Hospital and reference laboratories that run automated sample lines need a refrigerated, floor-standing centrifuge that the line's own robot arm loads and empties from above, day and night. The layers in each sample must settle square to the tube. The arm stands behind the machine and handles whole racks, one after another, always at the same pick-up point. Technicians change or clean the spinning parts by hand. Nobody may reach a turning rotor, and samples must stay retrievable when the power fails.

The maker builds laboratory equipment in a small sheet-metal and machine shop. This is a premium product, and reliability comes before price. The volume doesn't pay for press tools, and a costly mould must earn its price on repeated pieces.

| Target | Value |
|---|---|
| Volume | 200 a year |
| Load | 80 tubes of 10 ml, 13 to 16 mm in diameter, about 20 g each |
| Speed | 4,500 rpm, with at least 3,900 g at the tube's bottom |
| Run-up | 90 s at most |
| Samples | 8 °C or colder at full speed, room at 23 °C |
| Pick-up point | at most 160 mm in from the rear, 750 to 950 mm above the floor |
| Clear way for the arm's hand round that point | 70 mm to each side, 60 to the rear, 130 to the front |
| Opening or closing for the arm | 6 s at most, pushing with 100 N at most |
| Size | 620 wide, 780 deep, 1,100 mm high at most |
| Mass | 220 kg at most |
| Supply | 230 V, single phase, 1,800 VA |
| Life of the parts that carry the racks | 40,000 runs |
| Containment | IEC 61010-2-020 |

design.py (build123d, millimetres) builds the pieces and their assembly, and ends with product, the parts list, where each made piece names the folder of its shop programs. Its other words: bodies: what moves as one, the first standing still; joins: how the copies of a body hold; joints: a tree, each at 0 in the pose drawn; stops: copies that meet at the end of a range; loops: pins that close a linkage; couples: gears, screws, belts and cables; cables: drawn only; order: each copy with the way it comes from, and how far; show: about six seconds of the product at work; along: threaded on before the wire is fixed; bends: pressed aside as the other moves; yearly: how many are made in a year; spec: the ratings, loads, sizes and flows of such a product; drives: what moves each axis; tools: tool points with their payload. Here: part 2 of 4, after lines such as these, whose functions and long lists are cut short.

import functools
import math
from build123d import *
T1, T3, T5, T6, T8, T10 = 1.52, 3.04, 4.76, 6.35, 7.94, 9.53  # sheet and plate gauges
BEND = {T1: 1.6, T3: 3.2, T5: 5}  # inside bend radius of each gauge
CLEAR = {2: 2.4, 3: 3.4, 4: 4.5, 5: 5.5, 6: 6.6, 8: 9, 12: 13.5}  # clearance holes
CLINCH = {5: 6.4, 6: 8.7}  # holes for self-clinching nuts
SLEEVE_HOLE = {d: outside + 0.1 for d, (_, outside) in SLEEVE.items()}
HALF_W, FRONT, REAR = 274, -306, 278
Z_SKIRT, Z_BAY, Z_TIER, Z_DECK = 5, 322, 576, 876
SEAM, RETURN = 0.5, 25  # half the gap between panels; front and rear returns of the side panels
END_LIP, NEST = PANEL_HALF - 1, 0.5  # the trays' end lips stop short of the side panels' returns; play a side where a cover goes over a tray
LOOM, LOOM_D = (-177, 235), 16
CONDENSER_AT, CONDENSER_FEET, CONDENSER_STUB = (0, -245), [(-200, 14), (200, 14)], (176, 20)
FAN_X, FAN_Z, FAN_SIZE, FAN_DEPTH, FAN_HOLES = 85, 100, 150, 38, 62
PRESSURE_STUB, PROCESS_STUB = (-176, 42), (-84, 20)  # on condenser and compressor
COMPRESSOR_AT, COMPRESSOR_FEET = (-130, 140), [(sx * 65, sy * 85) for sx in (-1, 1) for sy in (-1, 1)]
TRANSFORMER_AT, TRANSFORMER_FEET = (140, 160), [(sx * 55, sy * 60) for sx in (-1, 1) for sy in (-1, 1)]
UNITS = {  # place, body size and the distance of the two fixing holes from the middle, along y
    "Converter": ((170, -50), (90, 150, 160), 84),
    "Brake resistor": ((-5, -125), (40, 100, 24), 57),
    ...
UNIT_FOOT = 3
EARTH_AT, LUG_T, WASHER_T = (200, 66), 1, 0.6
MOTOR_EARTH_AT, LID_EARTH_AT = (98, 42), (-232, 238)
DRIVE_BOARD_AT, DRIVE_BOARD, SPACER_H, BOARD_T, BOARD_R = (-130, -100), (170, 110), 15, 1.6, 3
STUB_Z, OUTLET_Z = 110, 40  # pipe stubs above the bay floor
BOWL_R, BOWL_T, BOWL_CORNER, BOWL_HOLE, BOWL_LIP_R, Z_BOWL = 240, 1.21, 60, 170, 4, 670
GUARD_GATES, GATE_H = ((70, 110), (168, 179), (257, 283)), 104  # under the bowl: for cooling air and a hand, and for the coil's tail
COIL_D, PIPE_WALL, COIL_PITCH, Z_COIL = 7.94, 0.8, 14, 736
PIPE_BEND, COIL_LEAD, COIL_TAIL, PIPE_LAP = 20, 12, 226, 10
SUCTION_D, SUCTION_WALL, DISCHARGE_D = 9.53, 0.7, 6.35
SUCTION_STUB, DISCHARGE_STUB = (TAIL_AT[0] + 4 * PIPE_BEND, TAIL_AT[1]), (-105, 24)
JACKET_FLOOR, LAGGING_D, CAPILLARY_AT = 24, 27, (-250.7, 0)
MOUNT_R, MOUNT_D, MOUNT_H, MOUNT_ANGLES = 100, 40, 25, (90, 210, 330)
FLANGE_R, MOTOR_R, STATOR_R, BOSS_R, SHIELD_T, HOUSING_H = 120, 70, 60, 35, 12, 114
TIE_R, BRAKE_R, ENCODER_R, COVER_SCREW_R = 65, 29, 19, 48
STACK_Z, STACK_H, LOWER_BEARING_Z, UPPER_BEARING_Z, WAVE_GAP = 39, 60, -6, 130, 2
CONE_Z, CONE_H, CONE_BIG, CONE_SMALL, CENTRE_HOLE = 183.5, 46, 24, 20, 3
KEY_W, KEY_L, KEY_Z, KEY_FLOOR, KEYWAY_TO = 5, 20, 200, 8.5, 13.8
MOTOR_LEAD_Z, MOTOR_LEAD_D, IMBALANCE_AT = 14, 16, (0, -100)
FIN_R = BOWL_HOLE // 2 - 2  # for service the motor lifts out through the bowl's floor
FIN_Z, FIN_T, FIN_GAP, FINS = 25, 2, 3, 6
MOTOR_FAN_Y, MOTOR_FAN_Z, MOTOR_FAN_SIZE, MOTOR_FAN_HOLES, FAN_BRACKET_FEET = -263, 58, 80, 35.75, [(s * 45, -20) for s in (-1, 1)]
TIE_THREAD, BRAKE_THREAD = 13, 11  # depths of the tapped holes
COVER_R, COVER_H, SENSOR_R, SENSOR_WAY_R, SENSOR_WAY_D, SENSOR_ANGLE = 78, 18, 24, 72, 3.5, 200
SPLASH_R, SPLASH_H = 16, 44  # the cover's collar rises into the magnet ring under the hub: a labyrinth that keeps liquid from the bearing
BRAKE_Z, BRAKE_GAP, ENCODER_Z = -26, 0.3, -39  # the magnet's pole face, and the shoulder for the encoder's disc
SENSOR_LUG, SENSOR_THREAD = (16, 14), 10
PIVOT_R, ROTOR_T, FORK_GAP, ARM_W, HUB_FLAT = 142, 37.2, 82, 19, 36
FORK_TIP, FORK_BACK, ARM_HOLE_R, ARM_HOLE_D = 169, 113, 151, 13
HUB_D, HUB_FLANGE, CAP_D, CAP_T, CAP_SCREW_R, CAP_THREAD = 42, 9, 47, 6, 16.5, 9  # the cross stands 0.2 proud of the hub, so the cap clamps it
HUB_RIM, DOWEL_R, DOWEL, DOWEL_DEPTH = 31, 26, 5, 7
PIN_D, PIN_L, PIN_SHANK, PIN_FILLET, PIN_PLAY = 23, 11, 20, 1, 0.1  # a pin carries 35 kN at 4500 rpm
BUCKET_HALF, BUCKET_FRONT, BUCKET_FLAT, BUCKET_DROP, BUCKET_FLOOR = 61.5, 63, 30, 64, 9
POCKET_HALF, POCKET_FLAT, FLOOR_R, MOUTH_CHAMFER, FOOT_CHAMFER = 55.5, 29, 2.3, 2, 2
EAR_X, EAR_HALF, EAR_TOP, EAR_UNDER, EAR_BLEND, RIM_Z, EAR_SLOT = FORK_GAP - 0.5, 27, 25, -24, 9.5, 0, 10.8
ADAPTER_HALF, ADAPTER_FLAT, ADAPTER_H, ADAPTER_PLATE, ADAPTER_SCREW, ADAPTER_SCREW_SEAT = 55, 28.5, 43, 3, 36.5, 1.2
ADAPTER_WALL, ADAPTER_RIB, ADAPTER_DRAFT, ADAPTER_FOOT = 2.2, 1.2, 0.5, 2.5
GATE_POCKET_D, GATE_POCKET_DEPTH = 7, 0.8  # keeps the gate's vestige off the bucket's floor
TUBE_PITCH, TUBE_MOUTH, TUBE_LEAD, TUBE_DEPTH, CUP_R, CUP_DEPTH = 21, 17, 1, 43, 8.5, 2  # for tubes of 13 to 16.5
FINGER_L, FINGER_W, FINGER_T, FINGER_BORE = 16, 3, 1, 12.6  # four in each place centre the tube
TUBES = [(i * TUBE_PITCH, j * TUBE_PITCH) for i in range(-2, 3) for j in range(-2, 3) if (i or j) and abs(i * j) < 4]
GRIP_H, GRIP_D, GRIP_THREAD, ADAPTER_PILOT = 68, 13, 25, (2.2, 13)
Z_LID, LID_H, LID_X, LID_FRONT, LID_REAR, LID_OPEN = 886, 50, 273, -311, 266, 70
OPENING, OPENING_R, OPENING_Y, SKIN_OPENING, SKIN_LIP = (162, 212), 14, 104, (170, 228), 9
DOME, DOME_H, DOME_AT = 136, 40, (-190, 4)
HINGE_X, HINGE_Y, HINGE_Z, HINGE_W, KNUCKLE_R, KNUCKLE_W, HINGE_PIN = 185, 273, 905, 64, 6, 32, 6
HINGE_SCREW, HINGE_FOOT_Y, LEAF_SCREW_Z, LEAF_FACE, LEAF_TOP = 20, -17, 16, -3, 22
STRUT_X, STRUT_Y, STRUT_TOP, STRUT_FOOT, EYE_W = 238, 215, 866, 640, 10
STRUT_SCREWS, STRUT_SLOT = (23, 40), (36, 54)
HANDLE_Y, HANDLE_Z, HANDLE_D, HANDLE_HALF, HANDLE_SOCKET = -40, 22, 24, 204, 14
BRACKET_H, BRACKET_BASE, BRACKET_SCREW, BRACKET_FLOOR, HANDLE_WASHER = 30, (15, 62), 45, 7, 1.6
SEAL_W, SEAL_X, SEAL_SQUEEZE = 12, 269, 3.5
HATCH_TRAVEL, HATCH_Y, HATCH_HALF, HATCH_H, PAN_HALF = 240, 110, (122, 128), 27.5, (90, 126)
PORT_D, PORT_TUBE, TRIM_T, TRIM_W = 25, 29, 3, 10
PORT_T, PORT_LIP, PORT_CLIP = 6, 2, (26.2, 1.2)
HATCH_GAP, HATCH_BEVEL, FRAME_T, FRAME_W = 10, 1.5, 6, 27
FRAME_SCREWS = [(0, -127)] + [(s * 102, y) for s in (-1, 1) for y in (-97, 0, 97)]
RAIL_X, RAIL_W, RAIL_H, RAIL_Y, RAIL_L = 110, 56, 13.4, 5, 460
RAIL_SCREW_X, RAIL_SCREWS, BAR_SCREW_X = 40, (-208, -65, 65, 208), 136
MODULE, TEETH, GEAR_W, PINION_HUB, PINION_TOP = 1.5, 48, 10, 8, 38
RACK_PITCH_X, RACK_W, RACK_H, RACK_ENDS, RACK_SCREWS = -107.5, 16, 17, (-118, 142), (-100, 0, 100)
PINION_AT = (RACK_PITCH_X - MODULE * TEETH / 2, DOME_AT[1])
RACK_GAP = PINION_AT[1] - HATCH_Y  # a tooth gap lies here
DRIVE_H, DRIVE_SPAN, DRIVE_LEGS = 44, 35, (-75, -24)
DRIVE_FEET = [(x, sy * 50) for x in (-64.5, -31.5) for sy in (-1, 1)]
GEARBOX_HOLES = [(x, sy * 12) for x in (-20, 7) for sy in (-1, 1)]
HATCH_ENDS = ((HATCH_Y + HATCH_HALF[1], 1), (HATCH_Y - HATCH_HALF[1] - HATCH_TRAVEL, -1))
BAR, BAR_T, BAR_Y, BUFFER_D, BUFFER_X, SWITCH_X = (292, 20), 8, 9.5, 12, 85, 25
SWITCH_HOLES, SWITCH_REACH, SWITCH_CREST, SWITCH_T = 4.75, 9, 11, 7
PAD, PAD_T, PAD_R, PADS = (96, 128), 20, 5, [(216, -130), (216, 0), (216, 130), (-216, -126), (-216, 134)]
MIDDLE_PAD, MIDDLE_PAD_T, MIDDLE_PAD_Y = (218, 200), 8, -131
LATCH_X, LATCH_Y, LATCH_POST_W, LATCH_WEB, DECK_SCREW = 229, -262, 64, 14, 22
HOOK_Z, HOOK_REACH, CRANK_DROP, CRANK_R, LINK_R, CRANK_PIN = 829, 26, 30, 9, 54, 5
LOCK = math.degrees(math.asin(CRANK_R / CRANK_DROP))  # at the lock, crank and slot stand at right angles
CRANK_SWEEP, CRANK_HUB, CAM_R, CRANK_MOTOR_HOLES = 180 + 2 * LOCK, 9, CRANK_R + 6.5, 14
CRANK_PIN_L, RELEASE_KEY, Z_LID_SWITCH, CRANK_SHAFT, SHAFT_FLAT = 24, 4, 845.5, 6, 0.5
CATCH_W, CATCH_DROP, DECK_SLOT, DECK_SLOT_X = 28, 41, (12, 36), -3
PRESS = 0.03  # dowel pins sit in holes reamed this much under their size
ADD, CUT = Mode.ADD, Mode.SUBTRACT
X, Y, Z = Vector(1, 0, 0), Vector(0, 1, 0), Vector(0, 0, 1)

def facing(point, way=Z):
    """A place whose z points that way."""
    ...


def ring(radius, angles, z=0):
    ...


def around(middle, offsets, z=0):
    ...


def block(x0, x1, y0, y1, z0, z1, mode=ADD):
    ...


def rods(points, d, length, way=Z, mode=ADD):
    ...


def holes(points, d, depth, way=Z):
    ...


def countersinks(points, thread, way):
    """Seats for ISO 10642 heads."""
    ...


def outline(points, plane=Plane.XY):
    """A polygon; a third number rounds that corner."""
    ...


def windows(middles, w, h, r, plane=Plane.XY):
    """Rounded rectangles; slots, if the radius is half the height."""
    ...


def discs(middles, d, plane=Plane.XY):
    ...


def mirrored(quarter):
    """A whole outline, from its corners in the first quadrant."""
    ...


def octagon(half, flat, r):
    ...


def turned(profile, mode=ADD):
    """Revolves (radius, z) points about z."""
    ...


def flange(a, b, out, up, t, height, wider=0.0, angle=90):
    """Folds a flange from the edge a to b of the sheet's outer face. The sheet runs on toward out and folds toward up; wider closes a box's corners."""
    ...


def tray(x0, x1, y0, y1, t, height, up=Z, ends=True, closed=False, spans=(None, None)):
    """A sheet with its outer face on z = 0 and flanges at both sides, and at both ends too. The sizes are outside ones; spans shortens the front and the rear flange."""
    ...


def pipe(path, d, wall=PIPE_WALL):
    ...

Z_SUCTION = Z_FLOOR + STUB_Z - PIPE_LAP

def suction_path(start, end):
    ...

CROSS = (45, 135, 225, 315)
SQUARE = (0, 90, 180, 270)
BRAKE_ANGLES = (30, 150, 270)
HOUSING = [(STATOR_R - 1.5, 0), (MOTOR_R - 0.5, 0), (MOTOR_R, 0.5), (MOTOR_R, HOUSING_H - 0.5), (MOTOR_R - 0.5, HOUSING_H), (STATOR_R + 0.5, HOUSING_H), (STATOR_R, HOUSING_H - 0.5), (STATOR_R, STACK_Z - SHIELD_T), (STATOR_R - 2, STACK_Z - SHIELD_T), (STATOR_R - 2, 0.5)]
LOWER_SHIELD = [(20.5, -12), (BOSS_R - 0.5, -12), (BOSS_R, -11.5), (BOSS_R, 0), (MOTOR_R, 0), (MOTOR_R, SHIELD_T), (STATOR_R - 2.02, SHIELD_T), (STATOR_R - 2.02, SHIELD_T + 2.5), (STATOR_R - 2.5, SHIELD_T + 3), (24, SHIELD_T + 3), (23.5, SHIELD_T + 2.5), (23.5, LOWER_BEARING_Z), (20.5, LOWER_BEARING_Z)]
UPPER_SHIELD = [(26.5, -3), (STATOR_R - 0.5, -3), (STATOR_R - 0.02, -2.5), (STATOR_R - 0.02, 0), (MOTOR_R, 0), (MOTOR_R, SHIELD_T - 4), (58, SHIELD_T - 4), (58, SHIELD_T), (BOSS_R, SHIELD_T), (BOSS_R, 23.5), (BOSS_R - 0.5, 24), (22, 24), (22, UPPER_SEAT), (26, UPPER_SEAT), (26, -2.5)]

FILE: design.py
cone_r = lambda z: (CONE_BIG + (CONE_SMALL - CONE_BIG) * z / CONE_H) / 2
NUT_Z, CAP_Z = CONE_Z + CONE_H, CONE_Z + HUB_FLANGE + ROTOR_T
SEAT = 0.005  # on the radius of the bearings' seats, k5
ARMATURE_Z = BRAKE_Z + BRAKE_GAP + 12  # the shoulder that sets the brake's air gap
SHAFT = [(0, -51), (4.5, -51), (5, -50.5), (5, ENCODER_Z), (7, ENCODER_Z), (7.5, ENCODER_Z + 0.5), (7.5, ARMATURE_Z), (9.5, ARMATURE_Z), (9.5, -7), (10 + SEAT, -6.5), (10 + SEAT, 8), (12.5, 8), (12.5, 36), (14, 37.5), (14, STACK_Z + STACK_H), (16, STACK_Z + STACK_H), (16, UPPER_BEARING_Z), (12.5 + SEAT, UPPER_BEARING_Z), (12.5 + SEAT, 146), (12, 147), (12, CONE_Z), (cone_r(CONE_H - 3), NUT_Z - 3), (6, NUT_Z - 3), (6, NUT_Z + 13), (5, NUT_Z + 14), (0, NUT_Z + 14)]
HUB = [(CONE_BIG / 2, 0), (HUB_RIM - 0.5, 0), (HUB_RIM, 0.5), (HUB_RIM, HUB_FLANGE), (HUB_D / 2 + 0.025, HUB_FLANGE), (HUB_D / 2 + 0.025, CONE_H - 1), (HUB_D / 2 - 0.5, CONE_H), (CONE_SMALL / 2, CONE_H)]
HUB_CAP = [(12.3, 0), (CAP_D / 2, 0), (CAP_D / 2, CAP_T - 1), (CAP_D / 2 - 1, CAP_T), (9.7, CAP_T), (9.7, 3.2), (12.3, 3.2)]
CLAMP_NUT = [(6, 0), (12, 0), (12, 3), (9.5, 3), (9.5, 16), (8, 19), (8, 25), (7, 26), (4, 26), (4, 18), (6, 18)]
MOTOR_COVER = [(BOSS_R + 1, 0), (COVER_R - 4, 0), (COVER_R - 4, -18), (COVER_R, -18), (COVER_R, 4), (58, COVER_H), (SPLASH_R, COVER_H), (SPLASH_R, SPLASH_H), (13, SPLASH_H), (13, 13), (BOSS_R + 1, 13)]
PIVOT_PIN = [(0, -30), (PIN_SHANK / 2 - 0.5, -30), (PIN_SHANK / 2 + 0.02, -28.5), (PIN_SHANK / 2 + 0.02, 0, PIN_FILLET), (PIN_D / 2, 0), (PIN_D / 2, PIN_L - 1), (PIN_D / 2 - 1, PIN_L), (0, PIN_L)]


def make_motor_flange():
    with BuildPart() as part:
        rods([(0, 0)], 2 * FLANGE_R, T8)
        holes([(0, 0)], 2 * BOSS_R + 0.4, T8)
        holes(ring(MOUNT_R, MOUNT_ANGLES), CLEAR[8], T8)
        holes(ring(TIE_R, CROSS), CLEAR[5], T8)
        holes(around(IMBALANCE_AT, [(-20, 0), (20, 0)]), 4, T8)
        holes([MOTOR_EARTH_AT], 5, T8)
    return part.part


def fan_screws(reach):
    return [(sx * reach, sy * reach) for sx in (-1, 1) for sy in (-1, 1)]


def make_fan_bracket():
    """Shuts the guard ring's front gate round the fan, which blows over the motor's fins."""
    k, half = T3 + BEND[T3], 58
    with BuildPart() as part:
        block(-half, half, 0, -T3, k, GATE_H + 2)
        flange((-half, 0, k), (half, 0, k), -Z, -Y, T3, 30)
        holes([(0, 0, MOTOR_FAN_Z)], MOTOR_FAN_SIZE - 4, T3, -Y)
        holes([(x, 0, MOTOR_FAN_Z + z) for x, z in fan_screws(MOTOR_FAN_HOLES)], 4, T3, -Y)
        holes(FAN_BRACKET_FEET, CLEAR[5], T3)
    return part.part


def make_motor_housing():
    with BuildPart() as part:
        turned(HOUSING)
        for k in range(FINS):
            z = FIN_Z + k * (FIN_T + FIN_GAP)
            turned([(MOTOR_R, z), (FIN_R, z), (FIN_R, z + FIN_T), (MOTOR_R, z + FIN_T)])
        holes(ring(TIE_R, CROSS), 5, TIE_THREAD)
        holes(ring(TIE_R, CROSS, HOUSING_H), 5, TIE_THREAD, -Z)
        holes([(MOTOR_R, 0, MOTOR_LEAD_Z)], MOTOR_LEAD_D, 15, -X)
    return part.part


def make_lower_shield():
    with BuildPart() as part:
        turned(LOWER_SHIELD)  # seat for a 6204
        holes(ring(TIE_R, CROSS), CLEAR[5], SHIELD_T)
        holes(ring(BRAKE_R, BRAKE_ANGLES, -12), 4, BRAKE_THREAD)
    return part.part


def make_upper_shield():
    with BuildPart() as part:
        turned(UPPER_SHIELD)  # seat for a 6205 and its wave spring
        holes(ring(TIE_R, CROSS), CLEAR[5], SHIELD_T)
        holes(ring(COVER_SCREW_R, SQUARE, -3), 4, SHIELD_T + 3)
    return part.part


def make_motor_shaft():
    with BuildPart() as part:
        turned(SHAFT)
        for (_, z), way in ((SHAFT[0], 1), (SHAFT[-1], -1)):  # centre holes
            turned([(0, z), (CENTRE_HOLE * math.tan(math.radians(30)), z), (0, z + way * CENTRE_HOLE)], CUT)
        with BuildSketch(Plane.YZ.offset(KEY_FLOOR)):  # for a DIN 6885 key
            with Locations((0, KEY_Z)):
                SlotOverall(KEY_L, KEY_W, rotation=90)
        extrude(amount=5, mode=CUT)
    return part.part


SENSOR_SEAT = Rot(0, 0, SENSOR_ANGLE) * Pos(SENSOR_R, 0, COVER_H)


def make_motor_cover():
    with BuildPart() as part:
        turned(MOTOR_COVER)
        holes(ring(COVER_SCREW_R, SQUARE), SLEEVE_HOLE[4], COVER_H)
        holes(ring(SENSOR_WAY_R, [SENSOR_ANGLE]), SENSOR_WAY_D, COVER_H)  # sealed round the sensor's lead with silicone
        holes([SENSOR_SEAT.position], 8, COVER_H, -Z)
        holes([(SENSOR_SEAT * Pos(*SENSOR_LUG)).position], 3, SENSOR_THREAD, -Z)
    return part.part


def make_rotor_hub():
    with BuildPart() as part:
        turned(HUB)
        block(0, KEYWAY_TO, -KEY_W / 2, KEY_W / 2, 0, CONE_H, CUT)
        holes(ring(CAP_SCREW_R, CROSS, CONE_H), 4, CAP_THREAD, -Z)
        holes([(DOWEL_R, 0)], DOWEL - PRESS, HUB_FLANGE)
    return part.part


def make_hub_cap():
    with BuildPart() as part:
        turned(HUB_CAP)
        holes(ring(CAP_SCREW_R, CROSS), CLEAR[4], CAP_T)
        countersinks(ring(CAP_SCREW_R, CROSS, CAP_T), 4, -Z)
    return part.part


def make_clamp_nut():
    """Captive under the hub cap, so that it also lifts the rotor off its cone."""
    with BuildPart() as part:
        turned(CLAMP_NUT)
        with BuildSketch(Plane.XY.offset(18)):
            RegularPolygon(4, 6, major_radius=False)
        extrude(amount=8, mode=CUT)
    return part.part


def rotor_outline():
    arm = ARM_W / math.sqrt(2)
    half = [(HUB_FLAT, HUB_FLAT - arm, 14), (FORK_GAP + arm, FORK_GAP, 20), (FORK_TIP, FORK_GAP, 2), (FORK_TIP, FORK_GAP + 15, 3), (FORK_TIP - 16, FORK_BACK, 3), (FORK_BACK + 14, FORK_BACK, 10)]
    quarter = half + [(v, u, r) for u, v, r in half[::-1]]
    return [(c * u - s * v, s * u + c * v, r) for c, s in ((1, 0), (0, 1), (-1, 0), (0, -1)) for u, v, r in quarter]


PIN_SEATS = [Rot(0, 0, a) * facing((PIVOT_R, s * FORK_GAP, 0), -s * Y) for a in SQUARE for s in (-1, 1)]


def make_rotor_cross():
    """Quenched and tempered. With hub and pins in, it is balanced to grade G2.5 by grinding under the forks; the buckets are matched in mass."""
    with BuildPart() as part:
        extrude(outline(rotor_outline()), ROTOR_T / 2, both=True)
        holes([(0, 0, -ROTOR_T / 2)], HUB_D, ROTOR_T)
        holes(ring(ARM_HOLE_R, CROSS, -ROTOR_T / 2), ARM_HOLE_D, ROTOR_T)
        seat, r = ring(DOWEL_R, CROSS[:1], -ROTOR_T / 2)[0], DOWEL / 2 + 0.05  # the hub's dowel drives it when speed opens the press fit
        revolve(outline([(0, 0), (r, 0), (r, DOWEL_DEPTH), (0, DOWEL_DEPTH + 0.6 * r)], Plane(seat, X, -Y)), Axis(seat, Z), mode=CUT)
        with Locations(*PIN_SEATS):  # the pins' seats are reamed through from outside
            Cylinder(PIN_SHANK / 2, FORK_BACK - FORK_GAP + 1, align=(Align.CENTER, Align.CENTER, Align.MAX), mode=CUT)
            Cone(PIN_SHANK / 2, PIN_SHANK / 2 + PIN_FILLET, PIN_FILLET, align=(Align.CENTER, Align.CENTER, Align.MAX), mode=CUT)
    return part.part


def make_pivot_pin():
    with BuildPart() as part:
        turned(PIVOT_PIN)
    return part.part


BUCKET_SIDE = EAR_HALF + (BUCKET_FRONT - EAR_HALF) * (EAR_X - BUCKET_HALF) / (EAR_X - BUCKET_FLAT)  # the diagonal faces run on into the ears
BUCKET_EARS = mirrored([(EAR_X, EAR_HALF, 2), (BUCKET_FLAT, BUCKET_FRONT, 10)])
BUCKET_BODY = mirrored([(BUCKET_HALF, BUCKET_SIDE), (BUCKET_FLAT, BUCKET_FRONT, 10)])
BUCKET_POCKET = octagon(POCKET_HALF, POCKET_FLAT, 10)
ARCH_R = (BUCKET_FRONT**2 + (EAR_TOP - RIM_Z) ** 2) / (2 * (EAR_TOP - RIM_Z))


def make_bucket():
    """Its pivot is the x axis; it hooks on the pins by two pockets that are open below, and lifts off them by hand. It is retired after 50,000 runs."""
    with BuildPart() as pocket:
        extrude(outline(BUCKET_POCKET, Plane.XY.offset(BUCKET_FLOOR - BUCKET_DROP)), BUCKET_DROP + EAR_TOP, dir=Z)
        fillet(pocket.edges().group_by(Axis.Z)[0], FLOOR_R)
    with BuildPart() as part:
        extrude(outline(BUCKET_EARS, Plane.XY.offset(-BUCKET_DROP)), BUCKET_DROP + EAR_TOP, dir=Z)
        for s in (-1, 1):
            under = [(s * BUCKET_HALF, -BUCKET_DROP), (s * BUCKET_HALF, EAR_UNDER, EAR_BLEND), (s * EAR_X, EAR_UNDER), (s * EAR_X, -BUCKET_DROP)]
            extrude(outline(under, Plane.XZ), BUCKET_FRONT, both=True, mode=CUT)
        chamfer(part.edges().group_by(Axis.Z)[0], FOOT_CHAMFER)
        rods([(-100, 0, EAR_TOP - ARCH_R)], 2 * ARCH_R, 200, X, Mode.INTERSECT)
        add(pocket.part, mode=CUT)
        chamfer(max(part.faces(), key=lambda f: f.center().Z).inner_wires()[0].edges(), MOUTH_CHAMFER)
        for s in (-1, 1):
            with BuildSketch(Plane.YZ.offset(s * EAR_X)):
                with Locations((0, -20 - PIN_PLAY)):
                    SlotCenterToCenter(40, PIN_D + 2 * PIN_PLAY, rotation=90)
            extrude(amount=-s * EAR_SLOT, mode=CUT)
    return part.part


ADAPTER_SCREWS = [(sx * ADAPTER_SCREW, sy * ADAPTER_SCREW) for sx in (-1, 1) for sy in (-1, 1)]
ADAPTER = octagon(ADAPTER_HALF, ADAPTER_FLAT, 10)
ADAPTER_BOSSES = [([(0, 0)], GRIP_D, (8, GRIP_THREAD)), (ADAPTER_SCREWS, 5.6, ADAPTER_PILOT)]  # places, outside, hole and its depth

CUP_Z = ADAPTER_H + ADAPTER_PLATE - TUBE_DEPTH
GATE_AT = (TUBE_PITCH / 2, TUBE_PITCH / 2)  # under a crossing of the ribs


def drafted(sketch, height, mode=ADD):
    extrude(sketch, height, taper=ADAPTER_DRAFT, mode=mode)


def adapter_outside():
    with BuildPart() as part:
        drafted(outline(ADAPTER, Plane.XY.offset(ADAPTER_H)), -ADAPTER_H)
        chamfer(part.edges().group_by(Axis.Z)[0], ADAPTER_FOOT)
        extrude(discs([GATE_AT], GATE_POCKET_D), GATE_POCKET_DEPTH, taper=30, mode=CUT)
    return part.part


def make_adapter_body():
    """A ribbed shell. Each tube stands in a cup that lies solid on the bucket's floor."""
    top, rim, edge = Plane.XY.offset(ADAPTER_H), 1.5 * TUBE_PITCH, ADAPTER_HALF + 5
    with BuildSketch(top) as cells:
        offset(outline(ADAPTER), -ADAPTER_WALL)
        with PolarLocations(0, 4):
            with Locations((TUBE_PITCH / 2, 0)):
                Rectangle(ADAPTER_RIB, 2 * edge, mode=CUT)
            with Locations((rim, 0)):
                Rectangle(ADAPTER_RIB, 2 * rim + ADAPTER_RIB, mode=CUT)
        with PolarLocations(rim * math.sqrt(2), 4, start_angle=45):
            Rectangle(edge, ADAPTER_RIB, align=(Align.MIN, Align.CENTER), mode=CUT)
    with BuildPart() as cup:
        rods([(0, 0, ADAPTER_WALL)], 13, CUP_Z + CUP_DEPTH - ADAPTER_WALL)
        with Locations((0, 0, CUP_Z + CUP_R)):
            Sphere(CUP_R, mode=CUT)
    with BuildPart() as part:
        add(adapter_outside())
        drafted(cells.sketch, ADAPTER_WALL - ADAPTER_H, CUT)
        extrude(discs([GATE_AT], GATE_POCKET_D + 2 * ADAPTER_WALL, Plane.XY.offset(ADAPTER_WALL)), GATE_POCKET_DEPTH, taper=30)  # keeps the floor even over the gate's pocket
        with Locations(*TUBES):
            add(cup.part)
        for places, outside, (pilot, depth) in ADAPTER_BOSSES:
            extrude(discs(places, outside, top), ADAPTER_WALL - ADAPTER_H, taper=-ADAPTER_DRAFT)
            holes([(x, y, ADAPTER_H) for x, y in places], pilot, depth, -Z)
            drafted(discs(places, outside - 2), ADAPTER_H - depth - ADAPTER_WALL, CUT)  # cored from below
    return part.part


FINGER = [(TUBE_MOUTH / 2, 0), (FINGER_BORE / 2, -FINGER_L), (FINGER_BORE / 2 + FINGER_T, -FINGER_L), (TUBE_MOUTH / 2 + FINGER_T, 0)]
MOUTH = [(0, 0), (TUBE_MOUTH / 2, 0), (TUBE_MOUTH / 2, ADAPTER_PLATE - TUBE_LEAD), (TUBE_MOUTH / 2 + TUBE_LEAD, ADAPTER_PLATE), (0, ADAPTER_PLATE)]


def finger_blades():
    """A cross whose ends are a tube place's four fingers."""
    with BuildPart() as part:
        with BuildSketch() as blades:
            for angle in CROSS[:2]:
                Rectangle(TUBE_PITCH, FINGER_W, rotation=angle)
        drafted(blades.sketch, -FINGER_L)
    return part.part


def make_adapter_plate():
    with BuildPart() as fingers:
        turned(FINGER)
        add(finger_blades(), mode=Mode.INTERSECT)
    with BuildPart() as mouth:
        turned(MOUTH)
    with BuildPart() as part:
        extrude(outline(ADAPTER), ADAPTER_PLATE, dir=Z)
        with Locations(*TUBES):
            add(mouth.part, mode=CUT)
            add(fingers.part)
        holes(ADAPTER_SCREWS, CLEAR[3], ADAPTER_PLATE)
        holes([(x, y, ADAPTER_PLATE) for x, y in ADAPTER_SCREWS], 6.5, ADAPTER_SCREW_SEAT, -Z)
        holes([(0, 0)], CLEAR[8], ADAPTER_PLATE)
    return part.part


GRIP_GROOVES = [(z, 3, 1.2) for z in (20, 27, 34, 41, 48)] + [(55, 6, 2.5)]  # foot, width, depth
GRIP_POST = [(0, -20), (3, -20), (4, -19), (4, 0), (GRIP_D / 2, 0), (GRIP_D / 2, GRIP_H - 1.5), (GRIP_D / 2 - 1.5, GRIP_H), (0, GRIP_H)]


def make_grip_post():
    with BuildPart() as part:
        turned(GRIP_POST)
        for z, w, deep in GRIP_GROOVES:
            turned([(GRIP_D / 2 - deep, z), (GRIP_D, z), (GRIP_D, z + w), (GRIP_D / 2 - deep, z + w)], CUT)
    return part.part


# ==== Latch
TAIL = Vector(math.sin(math.radians(LOCK)), 0, -math.cos(math.radians(LOCK)))  # the way the hooks' tails point when locked
HOOK_PLAY = 0.4
PIVOT_COLLAR = LATCH_WEB - T5 / 2
HOOK_PIVOT = [(0, -11), (2.3, -11), (3, -10.3), (3, 0), (7, 0), (7, PIVOT_COLLAR), (3.97, PIVOT_COLLAR), (3.97, PIVOT_COLLAR + T5 + 2.5), (3.5, PIVOT_COLLAR + T5 + 3), (0, PIVOT_COLLAR + T5 + 3)]
CLIP_Z, CLIP_GROOVE = PIVOT_COLLAR + T5 + HOOK_PLAY, 0.75
HOOK_HEAD = [(4, -8), (21, 6, 8), (21, HOOK_REACH + 12, 10), (-4, HOOK_REACH + 12, 3), (-10, HOOK_REACH + 5.5), (-10, HOOK_REACH + 4), (0, HOOK_REACH), (5, HOOK_REACH, 2), (5, 13, 3), (0, 8)]


def make_hook():
    """The ramp of its nose draws the catch down by 5.5 and leaves it on the flat; the crank's pin runs in the slot of its tail."""
    tail = lambda r: (TAIL.X * r, TAIL.Z * r)
    with BuildPart() as part:
        with BuildSketch(Plane.XZ):
            Circle(9)
            add(outline(HOOK_HEAD))
            SlotCenterPoint(tail(LINK_R / 2), tail(LINK_R), 13)
            SlotCenterPoint(tail(CRANK_DROP), tail(CRANK_DROP + CRANK_R + 1), CRANK_PIN + 0.3, mode=CUT)
        extrude(amount=T5 / 2, both=True)
        holes([(0, -T5 / 2, 0)], 8, T5, Y)
        holes([TAIL * LINK_R - Y * T5 / 2], 4, T5, Y)
    return part.part


def make_hook_pivot():
    with BuildPart() as part:
        turned(HOOK_PIVOT)
        turned([(3, CLIP_Z), (5, CLIP_Z), (5, CLIP_Z + CLIP_GROOVE), (3, CLIP_Z + CLIP_GROOVE)], CUT)  # for a DIN 6799 clip
    return part.part


def crank_bore():
    """The gear motor's D shaft."""
    with BuildSketch() as sketch:
        Circle(CRANK_SHAFT / 2 + 0.015)
        with Locations((SHAFT_FLAT - CRANK_SHAFT / 2 - 0.015, 0)):
            Rectangle(1, CRANK_SHAFT, align=(Align.MAX, Align.CENTER), mode=CUT)
    return sketch.sketch


def make_crank():
    """The pin lies on +x, where the lobe works the two switches."""
    with BuildPart() as part:
        with BuildSketch():
            Circle(CRANK_HUB)
            SlotCenterPoint((CRANK_R / 2, 0), (CRANK_R, 0), 2 * (CAM_R - CRANK_R))
            add(crank_bore(), mode=CUT)
        extrude(amount=T8)
        holes([(CRANK_R, 0)], CRANK_PIN - PRESS, T8)
        holes([(0, 0, T8 / 2)], 3, CRANK_HUB, -X)
    return part.part


def make_release_cheek():
    """Sits on the crank pin's free end and offers a hexagon on the crank's axis."""
    with BuildPart() as part:
        with BuildSketch():
            SlotCenterPoint((CRANK_R / 2, 0), (CRANK_R, 0), 12)
            RegularPolygon((RELEASE_KEY + 0.1) / 2, 6, major_radius=False, rotation=30, mode=CUT)
        extrude(amount=T6)
        holes([(CRANK_R, 0)], CRANK_PIN - PRESS, T6)
    return part.part


def make_link():
    with BuildPart() as part:
        extrude(windows([(0, 0)], 2 * LATCH_X + 14, 14, 7), T3)
        holes([(s * LATCH_X, 0) for s in (-1, 1)], 5.3, T3)
    return part.part


def make_catch():
    """Hangs through the lid plate, on whose underside its origin lies; its shoulders are welded on top."""
    half, sill = CATCH_W / 2, HOOK_Z + HOOK_REACH - Z_LID
    side = [(half, -CATCH_DROP, 5), (half, T3), (half + 8, T3), (half + 8, T3 + 10, 2)]
    with BuildPart() as part:
        extrude(outline(side + [(-y, *rest) for y, *rest in side[::-1]], Plane.YZ), T3 / 2, both=True)
        extrude(windows([(0, sill + 9)], 14, 18, 2, Plane.YZ), T3, both=True, mode=CUT)
    return part.part


# ==== Lid
LEAF_SCREWS = [(s * HINGE_X + d * HINGE_SCREW, HINGE_Z + LEAF_SCREW_Z - Z_LID) for s in (-1, 1) for d in (-1, 1)]
SHELL_SCREWS = [(s * 70, 30) for s in (-1, 1)]
HANDLE_SCREWS = [(s * (HANDLE_HALF + BRACKET_SCREW), HANDLE_Z) for s in (-1, 1)]
RAILS = [Pos(s * RAIL_X, RAIL_Y, T3) * Rot(0, 0, 90 - 90 * s) for s in (-1, 1)]
RAIL_HOLES, BAR_HOLES = [(RAIL_SCREW_X, y) for y in RAIL_SCREWS], [(s * BAR_SCREW_X, BAR_Y) for s in (-1, 1)]
STOP_BARS = [Pos(0, y, T3) * Rot(0, 0, 90 - 90 * way) for y, way in HATCH_ENDS]
BUFFERS = [(s * BUFFER_X, BUFFER_D / 2) for s in (-1, 1)]
RAIL_SCREW_PLACES, BAR_SCREW_PLACES, BUFFER_PLACES = (
    [tuple((place * Pos(*p, -T3)).position) for place in places for p in points] for places, points in ((RAILS, RAIL_HOLES), (STOP_BARS, BAR_HOLES), (STOP_BARS, BUFFERS)))
BAR_SWITCHES = [Pos(s * SWITCH_X, SWITCH_REACH, BAR_T) for s in (-1, 1)]
STRUT_BRACKET_X = STRUT_X - EYE_W / 2
STRUT_BRACKET_SCREWS = [(s * (STRUT_BRACKET_X - x), STRUT_Y) for s in (-1, 1) for x in STRUT_SCREWS]


def make_lid_plate():
    """Its rear lip ends at the hinges, where the shell's rear wall is a tongue that springs over it."""
    side, rear = LID_X - T1 - NEST, HINGE_X + HINGE_W / 2
    with BuildPart() as part:
        tray(-side, side, LID_FRONT + T1, LID_REAR - T1, T3, LID_H - 5, spans=(None, [(-rear, rear)]))
        extrude(windows([(0, OPENING_Y)], *OPENING, OPENING_R), T3, mode=CUT)
        for s in (-1, 1):
            block(s * LATCH_X - T3 / 2 - 0.15, s * LATCH_X + T3 / 2 + 0.15, LATCH_Y - CATCH_W / 2 - 0.15, LATCH_Y + CATCH_W / 2 + 0.15, 0, T3, CUT)
        holes(RAIL_SCREW_PLACES + BAR_SCREW_PLACES, CLEAR[6], T3)
        holes(BUFFER_PLACES, CLEAR[4], T3)
        holes(around(PINION_AT, DRIVE_FEET) + around((0, OPENING_Y), FRAME_SCREWS), CLEAR[3], T3)
        countersinks(around((0, OPENING_Y), FRAME_SCREWS), 3, Z)
        holes(STRUT_BRACKET_SCREWS, CLINCH[5], T3)
        holes([LOOM], LOOM_D, T3)
        holes([(x, LID_REAR - T1, z) for x, z in LEAF_SCREWS + SHELL_SCREWS], CLINCH[5], T3, -Y)
        holes([(x, LID_FRONT + T1, z) for x, z in HANDLE_SCREWS], CLINCH[6], T3, Y)
    return part.part


def make_lid_shell():
    """Its origin lies on its top face. It lifts off the hinged plate, over the hatch's drive."""
    front, half = OPENING_Y - OPENING[1] / 2, SKIN_OPENING[0] / 2
    rear = front + SKIN_OPENING[1] + 5
    with BuildPart() as part:
        tray(-LID_X, LID_X, LID_FRONT, LID_REAR, T1, LID_H - 2, -Z, closed=True)
        block(-half, half, front, rear, 0, -T1, CUT)
        for s in (-1, 1):
            block(s * half, s * (half - 2), rear, rear + 2, 0, -T1, CUT)
            block(s * (HINGE_X - HINGE_W / 2 - SEAM), s * (HINGE_X + HINGE_W / 2 + SEAM), LID_REAR - T1, LID_REAR, -LID_H, HINGE_Z + LEAF_TOP + SEAM - Z_LID - LID_H, CUT)
        flange((2 - half, rear, 0), (half - 2, rear, 0), -Y, -Z, T1, SKIN_LIP + 2, angle=35)
        extrude(windows([DOME_AT], DOME - 6, DOME - 6, 6), -T1, mode=CUT)  # under the raised cover
        holes([(x, LID_REAR, z - LID_H) for x, z in SHELL_SCREWS], CLEAR[5], T1, -Y)
        holes([(x, LID_FRONT, z - LID_H) for x, z in HANDLE_SCREWS], CLEAR[6], T1, Y)
    return part.part


def make_raised_cover():
    with BuildPart() as part:
        tray(-DOME / 2, DOME / 2, -DOME / 2, DOME / 2, T1, DOME_H, -Z, closed=True)
    return part.part


def pad(size, t):
    with BuildPart() as part:
        extrude(windows([(0, 0)], *size, PAD_R), t)
    return part.part


def make_lid_pad():
    return pad(PAD, PAD_T)


def make_middle_pad():
    """Lies under the open hatch."""
    return pad(MIDDLE_PAD, MIDDLE_PAD_T)


def opening_frame(width, t):
    with BuildPart() as part:
        extrude(windows([(0, 0)], OPENING[0] + 2 * width, OPENING[1] + 2 * width, OPENING_R + width), t)
        extrude(windows([(0, 0)], *OPENING, OPENING_R), t, mode=CUT)
    return part.part


def make_wiper_frame():
    with BuildPart() as part:
        add(opening_frame(FRAME_W, FRAME_T))
        holes(FRAME_SCREWS, 3, FRAME_T)
    return part.part


WIPER = [(0, 0), (4, 0), (4, 1), (11, 3.3), (10.5, 4.7), (0, 1.2)]  # outward from the opening's edge, and up


def round_opening(section):
    with BuildPart() as part:
        sweep(outline(section, Plane((OPENING[0] / 2, 0, 0), X, -Y)), windows([(0, 0)], *OPENING, OPENING_R).wire())
    return part.part


def make_wiper():
    """A lip that the hatch bends down by 0.7, with about 8 N in all."""
    return round_opening(WIPER)


def make_opening_trim():
    return opening_frame(TRIM_W, TRIM_T)


SEAL_H = Z_LID - Z_DECK
SEAL = [(0, 2), (3.5, 2), (SEAL_W - 7, -SEAL_SQUEEZE), (SEAL_W - 4, -SEAL_SQUEEZE), (SEAL_W, 1), (SEAL_W, 3), (SEAL_W - 1.5, 4), (SEAL_W, 5), (SEAL_W, SEAL_H), (0, SEAL_H)]
SIDE_SEAL_L = LID_REAR - 3 - FRONT - SEAL_W


def edge_seal(length):
    """Foam, drawn free: the deck squeezes its narrow bead, and so the whole by a quarter."""
    with BuildPart() as part:
        extrude(outline(SEAL), length / 2, both=True)
    return part.part


def make_front_seal():
    return edge_seal(2 * SEAL_X)


def make_side_seal():
    return edge_seal(SIDE_SEAL_L)


PORT_Y = PIVOT_R - HATCH_Y
RACK_SCREW_X = RACK_PITCH_X - MODULE + RACK_W - 6


def make_hatch_plate():
    with BuildPart() as part:
        extrude(windows([(0, 0)], 2 * HATCH_HALF[0], 2 * HATCH_HALF[1], 4), T3)
        rear, reach = HATCH_HALF[1], HATCH_HALF[0]
        extrude(outline([(rear - HATCH_BEVEL, 0), (rear, 0), (rear, HATCH_BEVEL)], Plane.YZ), reach, both=True, mode=CUT)  # rides up the wiper
        holes([(0, PORT_Y)], PORT_TUBE + 0.2, T3)
        holes([(RACK_SCREW_X, y) for y in RACK_SCREWS], CLEAR[4], T3)
        countersinks([(RACK_SCREW_X, y, 0) for y in RACK_SCREWS], 4, Z)
    return part.part


def make_hatch_pan():
    with BuildPart() as part:
        tray(-PAN_HALF[0], PAN_HALF[0], -PAN_HALF[1], PAN_HALF[1], T1, HATCH_H - T3, -Z, closed=True)
        holes([(0, PORT_Y)], PORT_D, T1, -Z)
    return part.part


PORT_SLEEVE = [(PORT_D / 2 - PORT_LIP, 0), (PORT_TUBE / 2 - 0.05, 0), (PORT_TUBE / 2 - 0.05, T3), (PORT_TUBE / 2 + 2, T3), (PORT_TUBE / 2 + 2, HATCH_H - T1), (PORT_D / 2, HATCH_H - T1), (PORT_D / 2, PORT_LIP), (PORT_D / 2 - PORT_LIP, PORT_LIP)]
PORT_GROOVE = (PORT_LIP + PORT_T, PORT_LIP + PORT_T + PORT_CLIP[1] + 0.1)


def make_port_sleeve():
    """Shut in between plate and pan. The window lies on its lip, under a DIN 472 circlip."""
    with BuildPart() as part:
        turned(PORT_SLEEVE)
        holes([(0, 0, PORT_GROOVE[0])], PORT_CLIP[0], PORT_GROOVE[1] - PORT_GROOVE[0])
    return part.part


def make_port_window():
    with BuildPart() as part:
        rods([(0, 0)], PORT_D - 0.3, PORT_T)
    return part.part


GROOVE = HATCH_HALF[0] - RAIL_X + 0.4
HATCH_RAIL = [(0, 0), (RAIL_W, 0), (RAIL_W, RAIL_H), (GROOVE, RAIL_H), (GROOVE, HATCH_GAP), (0, HATCH_GAP)]


def make_hatch_rail():
    with BuildPart() as part:
        extrude(outline(HATCH_RAIL, Plane.XZ), RAIL_L / 2, both=True)
        holes(RAIL_HOLES, CLEAR[6], RAIL_H)
    return part.part


def make_rail_cap():
    """Steel, bolted through the lid plate: it holds the hatch down if a bucket bursts."""
    with BuildPart() as part:
        extrude(windows([(RAIL_W / 2, 0)], RAIL_W, RAIL_L, 3), T5)
        holes(RAIL_HOLES, CLEAR[6], T5)
    return part.part


def make_stop_bar():
    """Carries buffers and switches; the hatch's edge stops at y = 0."""
    with BuildPart() as part:
        extrude(windows([(0, BAR_Y)], *BAR, 3), BAR_T)
        holes(BAR_HOLES, CLEAR[6], BAR_T)
        holes(BUFFERS, CLEAR[4], BAR_T)
        holes([(p * Pos(s * SWITCH_HOLES, 0, 0)).position for p in BAR_SWITCHES for s in (-1, 1)], 2, BAR_T, -Z)
    return part.part


TOOTH_PITCH, BACKLASH, PRESSURE = math.pi * MODULE, 0.15, math.radians(20)
RACK_GAPS = [y for k in range(-10, 60) if RACK_ENDS[0] + 2.5 < (y := RACK_GAP + k * TOOTH_PITCH) < RACK_ENDS[1] - 2.5]


def make_rack():
    """Its pitch line lies on x = 0. It reaches past the hatch's rear edge, so it is still in mesh when the hatch has cleared the whole opening."""
    width = lambda x: TOOTH_PITCH / 4 - x * math.tan(PRESSURE)
    gap = [(x, s * width(x)) for x, s in ((-MODULE, -1), (1.25 * MODULE, -1), (1.25 * MODULE, 1), (-MODULE, 1))]
    with BuildPart() as part:
        block(-MODULE, RACK_W - MODULE, *RACK_ENDS, 0, RACK_H)
        with BuildSketch():
            with Locations(*[(0, y) for y in RACK_GAPS]):
                Polygon(*gap, align=None)
        extrude(amount=RACK_H, mode=CUT)
        holes([(RACK_SCREW_X - RACK_PITCH_X, y) for y in RACK_SCREWS], 4, RACK_H)
    return part.part


PINION_R = MODULE * TEETH / 2
PINION_BLANK = [(4, 0), (12, 0), (12, PINION_HUB), (PINION_R + MODULE, PINION_HUB), (PINION_R + MODULE, PINION_HUB + GEAR_W), (4, PINION_HUB + GEAR_W)]


def make_pinion():
    involute = lambda r: math.tan(a := math.acos(PINION_R * math.cos(PRESSURE) / r)) - a
    half_gap = lambda r: (TOOTH_PITCH / 2 + BACKLASH) / (2 * PINION_R) + involute(r) - involute(PINION_R)
    radii = (PINION_R - 1.25 * MODULE, PINION_R, PINION_R + MODULE + 0.2)
    flanks = [[(r * math.cos(half_gap(r)), s * r * math.sin(half_gap(r))) for r in radii] for s in (-1, 1)]
    with BuildSketch() as gap:
        with BuildLine():
            for flank in flanks:
                ThreePointArc(*flank)
            Line(flanks[0][0], flanks[1][0])
            Line(flanks[0][2], flanks[1][2])
        make_face()
    with BuildPart() as part:
        turned(PINION_BLANK)
        with BuildSketch(Plane.XY.offset(PINION_HUB)):
            with PolarLocations(0, TEETH, start_angle=180 / TEETH):
                add(gap.sketch)
        extrude(amount=GEAR_W, mode=CUT)
        holes([(0, 0, PINION_HUB / 2)], 4, 12, -X)
    return part.part


def make_drive_bracket():
    """Stands beside the rail and reaches over the pinion; its origin lies on the lid plate, on the pinion's axis."""
    k, (x0, x1) = T3 + BEND[T3], DRIVE_LEGS
    with BuildPart() as part:
        block(x0, 13, k - DRIVE_SPAN, DRIVE_SPAN - k, DRIVE_H - T3, DRIVE_H)
        for s in (-1, 1):
            flange((x0, s * (DRIVE_SPAN - k), DRIVE_H), (x1, s * (DRIVE_SPAN - k), DRIVE_H), s * Y, -Z, T3, DRIVE_H - k)
            flange((x0, s * (DRIVE_SPAN - T3), k), (x1, s * (DRIVE_SPAN - T3), k), -Z, s * Y, T3, 28)
        holes(DRIVE_FEET, 3, T3)
        holes([(0, 0, DRIVE_H)], 12, T3, -Z)
        holes([(x, y, DRIVE_H) for x, y in GEARBOX_HOLES], CLEAR[3], T3, -Z)
    return part.part


LEAF_DROP, LEAF_BACK = HINGE_Z - Z_DECK, LID_REAR - T1 - HINGE_Y
OPEN_SIN, OPEN_COS = math.sin(math.radians(LID_OPEN)), math.cos(math.radians(LID_OPEN))
HORN = [(LEAF_FACE * OPEN_COS + z * OPEN_SIN, z * OPEN_COS - LEAF_FACE * OPEN_SIN) for z in (10, 7.5)]  # the open lid's leaf lands here
FIXED_LEAF = [(-27, -LEAF_DROP), (KNUCKLE_R - 1, -LEAF_DROP), (KNUCKLE_R - 1, -14), (HORN[0][0], -6), *HORN, (-KNUCKLE_R, KNUCKLE_R, KNUCKLE_R - 0.1), (-KNUCKLE_R, 6 - LEAF_DROP, 2), (-27, 6 - LEAF_DROP, 1)]
LID_LEAF = [(LEAF_BACK, -KNUCKLE_R, KNUCKLE_R - 0.1), (KNUCKLE_R, -KNUCKLE_R, KNUCKLE_R - 0.1), (KNUCKLE_R, KNUCKLE_R, KNUCKLE_R - 0.1), (LEAF_FACE, KNUCKLE_R, 1), (LEAF_FACE, LEAF_TOP, 1), (LEAF_BACK, LEAF_TOP)]
KNUCKLE_CLEAR, KNUCKLE_PLAY = 8, 0.2
HINGE_FOOT_SEATS = [(s * HINGE_SCREW, HINGE_FOOT_Y, 6 - LEAF_DROP) for s in (-1, 1)]
LEAF_HOLES = [(s * HINGE_SCREW, LEAF_BACK, LEAF_SCREW_Z) for s in (-1, 1)]


def make_fixed_leaf():
    """The hinge's axis is the x axis."""
    with BuildPart() as part:
        extrude(outline(FIXED_LEAF, Plane.YZ), HINGE_W / 2, both=True)
        block(-KNUCKLE_W / 2 - KNUCKLE_PLAY, KNUCKLE_W / 2 + KNUCKLE_PLAY, -10, 10, -KNUCKLE_CLEAR, 10, CUT)
        holes([(-HINGE_W / 2, 0, 0)], HINGE_PIN - PRESS, HINGE_W, X)
        with Locations(facing((-HINGE_W / 2, 0, 0), X)):  # lead-in for the pin
            Cone(HINGE_PIN / 2 + 0.5, HINGE_PIN / 2 - 0.5, 1, align=(Align.CENTER, Align.CENTER, Align.MIN), mode=CUT)
        holes(HINGE_FOOT_SEATS, CLEAR[6], 6, -Z)
        countersinks(HINGE_FOOT_SEATS, 6, -Z)
    return part.part


def make_lid_leaf():
    with BuildPart() as part:
        extrude(outline(LID_LEAF, Plane.YZ), HINGE_W / 2, both=True)
        for s in (-1, 1):
            block(s * KNUCKLE_W / 2, s * HINGE_W / 2, -10, 10, -10, KNUCKLE_CLEAR, CUT)
        holes([(-HINGE_W / 2, 0, 0)], HINGE_PIN + 0.1, HINGE_W, X)
        holes(LEAF_HOLES, CLEAR[5], LEAF_FACE - LEAF_BACK, Y)
    return part.part


def make_strut_bracket():
    k, drop = T5 + BEND[T5], Z_LID - STRUT_TOP
    with BuildPart() as part:
        block(-STRUT_SCREWS[1] - 9, -k, -12, 12, 0, -T5)
        flange((-k, -12, 0), (-k, 12, 0), X, -Z, T5, drop)
        with BuildSketch(Plane.YZ):
            with BuildLine():
                ThreePointArc((-12, -drop), (0, -drop - 12), (12, -drop))
                Line((12, -drop), (-12, -drop))
            make_face()
        extrude(amount=T5, dir=-X)
        holes([(-x, 0) for x in STRUT_SCREWS], CLEAR[5], T5, -Z)
        holes([(0, 0, -drop)], 6, T5, -X)
    return part.part


BRACKET_TIP = HANDLE_Y - BRACKET_H / 2
BRACKET_PLAN = [(BRACKET_BASE[0], 0), (BRACKET_BASE[0], -18, 12), (0, HANDLE_Y + 14), (0, BRACKET_TIP), (26, BRACKET_TIP, 4), (BRACKET_BASE[1], -6, 4), (BRACKET_BASE[1], 0)]
BRACKET_POCKET = (BRACKET_SCREW - 11, BRACKET_BASE[1] + 12, 21, 7)  # from x, to x, height, corner


def make_handle_bracket():
    """Its origin lies on the lid's front, in line with the face that the bar enters."""
    x0, x1, high, r = BRACKET_POCKET
    with BuildPart() as part:
        extrude(outline(BRACKET_PLAN), BRACKET_H / 2, both=True)
        with BuildSketch(Plane.YZ):
            SlotCenterPoint((0, 0), (HANDLE_Y, 0), BRACKET_H)
        extrude(amount=80, mode=Mode.INTERSECT)
        extrude(windows([((x0 + x1) / 2, 0)], x1 - x0, high, r, Plane.XZ.offset(BRACKET_FLOOR)), 60, mode=CUT)
        holes([(0, HANDLE_Y, 0)], HANDLE_D + 0.1, HANDLE_SOCKET, X)
        holes([(BRACKET_SCREW, 0, 0)], CLEAR[6], BRACKET_FLOOR, -Y)
    return part.part


HANDLE_L, HANDLE_WALL = 2 * (HANDLE_HALF + HANDLE_SOCKET), 2


def make_handle_bar():
    with BuildPart() as part:
        rods([(-HANDLE_L / 2, 0, 0)], HANDLE_D, HANDLE_L, X)
        holes([(-HANDLE_L / 2, 0, 0)], HANDLE_D - 2 * HANDLE_WALL, HANDLE_L, X)
    return part.part


# ==== Bought parts, modelled simply
HEADS = {"TAPPING": {2.9: (5.5, 2.4, 1.5)}, "ISO7380": {3: (5.7, 1.65, 2), 4: (7.6, 2.2, 2.5), 5: (9.5, 2.75, 3), 6: (10.5, 3.3, 4)}, "ISO7045": {3: (5.6, 2.4, 1.5)}, "ISO4762": {2: (3.8, 2, 1.5), 3: (5.5, 3, 2.5), 4: (7, 4, 3), 5: (8.5, 5, 4), 6: (10, 6, 5), 8: (13, 8, 6), 12: (18, 12, 10)}}
KEYS = {3: 2, 4: 2.5, 6: 4}


def hexagon(across, z, height, mode=ADD):
    with BuildSketch(Plane.XY.offset(z)) as sketch:
        RegularPolygon(across / 2, 6, major_radius=False)
    extrude(sketch.sketch, height, mode=mode)


def make_screw(name):
    standard, size = name.split()
    d, length = (float(v) for v in size.lstrip("M").split("x"))
    with BuildPart() as part:
        rods([(0, 0)], d, length, -Z)
        if standard == "ISO4026":
            hexagon(d / 2, 0, -d / 2, CUT)
        elif standard == "ISO10642":
            turned([(0, 0), (1.12 * d, 0), (d / 2, -0.62 * d), (0, -0.62 * d)])
            hexagon(KEYS[d], 0, -0.4 * d, CUT)
        else:
            across, high, key = HEADS[standard][d]
            crown = [(across / 2, high, 0.1 * d)] if standard == "ISO4762" else [(across / 2, 0.2 * high), (0.4 * across, 0.7 * high, d / 2), (0.22 * across, high)]
            turned([(0, 0), (across / 2, 0), *crown, (0, high)])
            hexagon(key, high, -0.55 * high, CUT)
    return part.part


def tube(bore, outside, length, z=0):
    with BuildPart() as part:
        rods([(0, 0, z)], outside, length)
        if bore:
            holes([(0, 0, z)], bore, length)
    return part.part


def make_bearing_rings(bore, outside, width):
    """The outer ring carries the row of balls, which runs in the inner ring's groove."""
    r, a, b = bore / 2 + 4.3, 0.3 * width, 0.7 * width
    with BuildPart() as inner:
        turned([(bore / 2, 0), (r, 0), (r, a), (r - 1.5, a), (r - 1.5, b), (r, b), (r, width), (bore / 2, width)])
    with BuildPart() as outer:
        turned([(r + 0.05, 0), (outside / 2, 0), (outside / 2, width), (r + 0.05, width), (r + 0.05, b - 0.02), (r - 1.48, b - 0.02), (r - 1.48, a + 0.02), (r + 0.05, a + 0.02)])
    return inner.part, outer.part


def make_nut(d, across, high):
    with BuildPart() as part:
        hexagon(across, 0, high)
        holes([(0, 0)], d, high)
    return part.part


def make_lock_nut(d, across, high, overall):
    with BuildPart() as part:
        add(make_nut(d, across, high))
        add(tube(d, across - 1, overall - high, high))
    return part.part


def make_clinch_nut(d, outside, high):
    with BuildPart() as part:
        turned([(d / 2, -0.9), (CLINCH[d] / 2, -0.9), (CLINCH[d] / 2, 0), (outside / 2, 0), (outside / 2, high), (d / 2, high)])
    return part.part


def make_wave_spring():
    """Three waves, drawn 0.3 into the seat that presses them."""
    t, rise = 0.5, WAVE_GAP + 0.3 - 0.5
    with BuildPart() as wave:
        for a in range(0, 121, 15):
            with BuildSketch(Plane.XZ.rotated((0, 0, a))):
                with Locations((23.8, t / 2 + rise * (1 - math.cos(math.radians(3 * a))) / 2)):
                    Rectangle(3.6, t)
        loft(ruled=True)
    with BuildPart() as part:
        with PolarLocations(0, 3):
            add(wave.part)
    return part.part


def make_shoulder_screw(d, length, thread, reach):
    """ISO 7379; the shoulder stands on z = 0."""
    with BuildPart() as part:
        turned([(0, -reach), (thread / 2, -reach), (thread / 2, 0), (d / 2 - 0.02, 0), (d / 2 - 0.02, length), (0.8 * d, length), (0.8 * d, length + 0.7 * d), (0, length + 0.7 * d)])
        hexagon(d / 2, length + 0.7 * d, -0.4 * d, CUT)
    return part.part


def make_clip():
    with BuildPart() as part:
        add(tube(6, 12, 0.7))
        block(2, 7, -2.6, 2.6, 0, 0.7, CUT)
    return part.part


def make_circlip():
    d, t = PORT_CLIP
    with BuildPart() as part:
        add(tube(PORT_D - 3, d, t))
        block(0, d, -3, 3, 0, t, CUT)
    return part.part


def make_foot():
    with BuildPart() as part:
        turned([(0, 0), (25, 0), (25, 6, 1), (12, 11), (6, 11), (6, 62), (0, 62)])
        hexagon(14, 11, 6)
    return part.part


def make_spacer():
    with BuildPart() as part:
        hexagon(5.5, 0, SPACER_H)
        rods([(0, 0)], 3, 6, -Z)
        holes([(0, 0, SPACER_H)], 3, 7, -Z)
    return part.part

def make_grommet(d, wall):
    """For a hole of d; its flange lies on z = 0, its barb behind the wall."""
    r, back = d / 2, -wall - 0.1
    with BuildPart() as part:
        turned([(r - 2.5, back - 2.4), (r - 0.5, back - 2.4), (r + 0.8, back), (r, back), (r, 0), (r + 1.5, 0), (r + 1.5, 1.5), (r - 2.5, 1.5)])
    return part.part


def make_oval_grommet():
    grown = lambda by, z: windows([(0, 0)], *[side + 2 * by for side in STRUT_SLOT], 17 + by, Plane.XY.offset(z))
    with BuildPart() as part:
        extrude(grown(2, 0), 2)
        fillet(part.edges().group_by(Axis.Z)[-1], 1.5)
        extrude(grown(0, 0), -T1 - 0.1)
        extrude(grown(0.8, -T1 - 0.1), -2, taper=30)
        extrude(grown(-2, 0), 4, both=True, mode=CUT)
    return part.part


FAN_SCREWS = fan_screws(FAN_HOLES)
FANS = [Pos(s * FAN_X, 0, FAN_Z) * facing((0, 0, 0), Y) for s in (-1, 1)]


def make_condenser():
    x, y = CONDENSER_STUB
    with BuildPart() as part:
        block(-210, 210, -8, 0, 0, 200)
        holes([p.position for p in FANS], FAN_SIZE - 8, 8, -Y)
        holes([(p * Pos(*q)).position for p in FANS for q in FAN_SCREWS], 4, 8, -Y)
        with Locations(*[(10 * k - 209, -29, 100) for k in range(0, 42)], (209, -29, 100)):
            Box(2, 42, 200)
        rods([(-209, -29, z) for z in (25, 75, 125, 175)], 9.5, 418, X)
        for (fx, _), s, z, bore in zip(CONDENSER_FEET, (-1, 1), (STUB_Z, OUTLET_Z), (DISCHARGE_D + 0.1,) * 2):
            block(fx - 10, fx + 10, 0, 24, 0, UNIT_FOOT)
            block(s * x - 5, s * x + 5, 0, y + 5, z - 30, z - 20)
            rods([(s * x, y, z - 20)], 9, 20)
            holes([(s * x, y, z)], bore, PIPE_LAP, -Z)
        block(PRESSURE_STUB[0] - 5, PRESSURE_STUB[0] + 5, y, PRESSURE_STUB[1] + 5, STUB_Z - 30, STUB_Z - 20)
        rods([(*PRESSURE_STUB, STUB_Z - 20)], 9, 20)
        holes([(*PRESSURE_STUB, STUB_Z)], DISCHARGE_D + 0.1, PIPE_LAP, -Z)
        holes(CONDENSER_FEET, CLEAR[5], UNIT_FOOT)
    return part.part


def make_fan_frame(size, reach):
    hub, bore = round(0.375 * size), round(0.95 * size)
    with BuildPart() as part:
        extrude(windows([(0, 0)], size, size, size / 20), FAN_DEPTH)
        holes([(0, 0)], bore, FAN_DEPTH)
        for r in range(hub // 2 + 8, bore // 2 - 4, 9):  # finger guard
            add(tube(2 * r - 2, 2 * r + 2, 2, FAN_DEPTH - 2))
        block(-size / 2, size / 2, -4, 4, FAN_DEPTH - 4, FAN_DEPTH)
        rods([(0, 0, FAN_DEPTH - 4)], hub, 4)
        rods([(0, 0, 6)], size / 5, FAN_DEPTH - 10)
        holes(fan_screws(reach), CLEAR[4], FAN_DEPTH)
    return part.part


def make_fan_wheel(size):
    with BuildPart() as part:
        rods([(0, 0, 3)], round(0.375 * size), FAN_DEPTH - 7.2)
        with Locations(*[Rot(0, 0, 72 * k) * Pos(0.3 * size, 0, 18) * Rot(35, 0, 0) for k in range(5)]):
            Box(0.29 * size, 0.27 * size, 1.5)
        holes([(0, 0, 5.9)], size / 5 + 0.1, FAN_DEPTH)
    return part.part


def make_pressure_switch():
    with BuildPart() as part:
        turned([(0, -PIPE_LAP), (DISCHARGE_D / 2, -PIPE_LAP), (DISCHARGE_D / 2, 12), (9, 14), (9, 36), (0, 36)])
    return part.part


def make_service_valve():
    with BuildPart() as part:
        turned([(0, -PIPE_LAP), (DISCHARGE_D / 2, -PIPE_LAP), (DISCHARGE_D / 2, 20), (5.5, 22), (5.5, 32), (0, 32)])
        hexagon(13, 32, 10)
    return part.part


def make_lagging():
    """From the compressor up to the jacket."""
    with BuildPart() as part:
        pipe(suction_path(PIPE_LAP, Z_BOWL - BOWL_T - JACKET_FLOOR - Z_SUCTION), LAGGING_D, (LAGGING_D - SUCTION_D - 0.1) / 2)
    return part.part


def make_drier():
    with BuildPart() as part:
        turned([(0, -PIPE_LAP), (DISCHARGE_D / 2, -PIPE_LAP), (DISCHARGE_D / 2, 6), (9.5, 14), (9.5, 66), (2.5, 74), (2.5, 80), (0, 80)])
    return part.part


def make_compressor():
    with BuildPart() as part:
        with BuildSketch(Plane.XY.offset(18)):
            SlotOverall(200, 146, rotation=90)
        extrude(amount=180)
        fillet(part.edges().group_by(Axis.Z)[-1], 50)
        fillet(part.edges().group_by(Axis.Z)[0], 25)
        extrude(windows([(0, 0)], 156, 196, 13, Plane.XY.offset(15)), 4)
        rods(COMPRESSOR_FEET, 26, 15)
        holes(COMPRESSOR_FEET, CLEAR[6], 19)
        for (x, y), d in ((SUCTION_STUB, COIL_D), (DISCHARGE_STUB, 9)):
            x, y = x - COMPRESSOR_AT[0], y - COMPRESSOR_AT[1]
            block(x - 5, x + 5, y - 5, -60, STUB_Z - 35, STUB_Z - 25)
            rods([(x, y, STUB_Z - 25)], d, 25)
        block(PROCESS_STUB[0] - 5, -60, PROCESS_STUB[1] - 5, PROCESS_STUB[1] + 5, STUB_Z - 35, STUB_Z - 25)
        rods([(*PROCESS_STUB, STUB_Z - 25)], 9, 25)
        holes([(x, y, STUB_Z), (*PROCESS_STUB, STUB_Z)], DISCHARGE_D + 0.1, PIPE_LAP, -Z)
        block(-25, 25, 90, 118, 60, 120)
    return part.part


def make_transformer():
    with BuildPart() as part:
        block(-75, 75, -32, 32, UNIT_FOOT, 128)
        extrude(windows([(0, 0)], 92, 116, 20, Plane.XY.offset(28)), 75)
        block(-66, 66, -70, 70, 0, UNIT_FOOT)
        block(-40, 40, -10, 10, 128, 138)
        holes(TRANSFORMER_FEET, CLEAR[6], UNIT_FOOT)
    return part.part


def make_unit(name):
    _, (w, d, h), reach = UNITS[name]
    with BuildPart() as part:
        block(-w / 2, w / 2, -d / 2, d / 2, 0, h)
        block(-w / 2, w / 2, -reach - 6, reach + 6, 0, UNIT_FOOT)
        holes([(0, -reach), (0, reach)], CLEAR[4], UNIT_FOOT)
        if name in ("Converter", "Brake resistor", "Power supply"):
            with Locations(*[(-w / 2, 0, z) for z in range(8, h - 4, 10)]):
                Box(w / 2, d, 5, mode=CUT)
    return part.part


def make_earth_lug():
    with BuildPart() as part:
        rods([(0, 0)], 10, LUG_T)
        block(-2.5, 2.5, 0, 16, 0, LUG_T)
        block(-2.5, 2.5, 8, 16, 0, 5)
        holes([(0, 0)], 5.3, LUG_T)
    return part.part


def make_earth_stud():
    with BuildPart() as part:
        turned([(0, 0), (3.25, 0), (3.25, 1), (2.5, 1), (2.5, 10), (0, 10)])
    return part.part
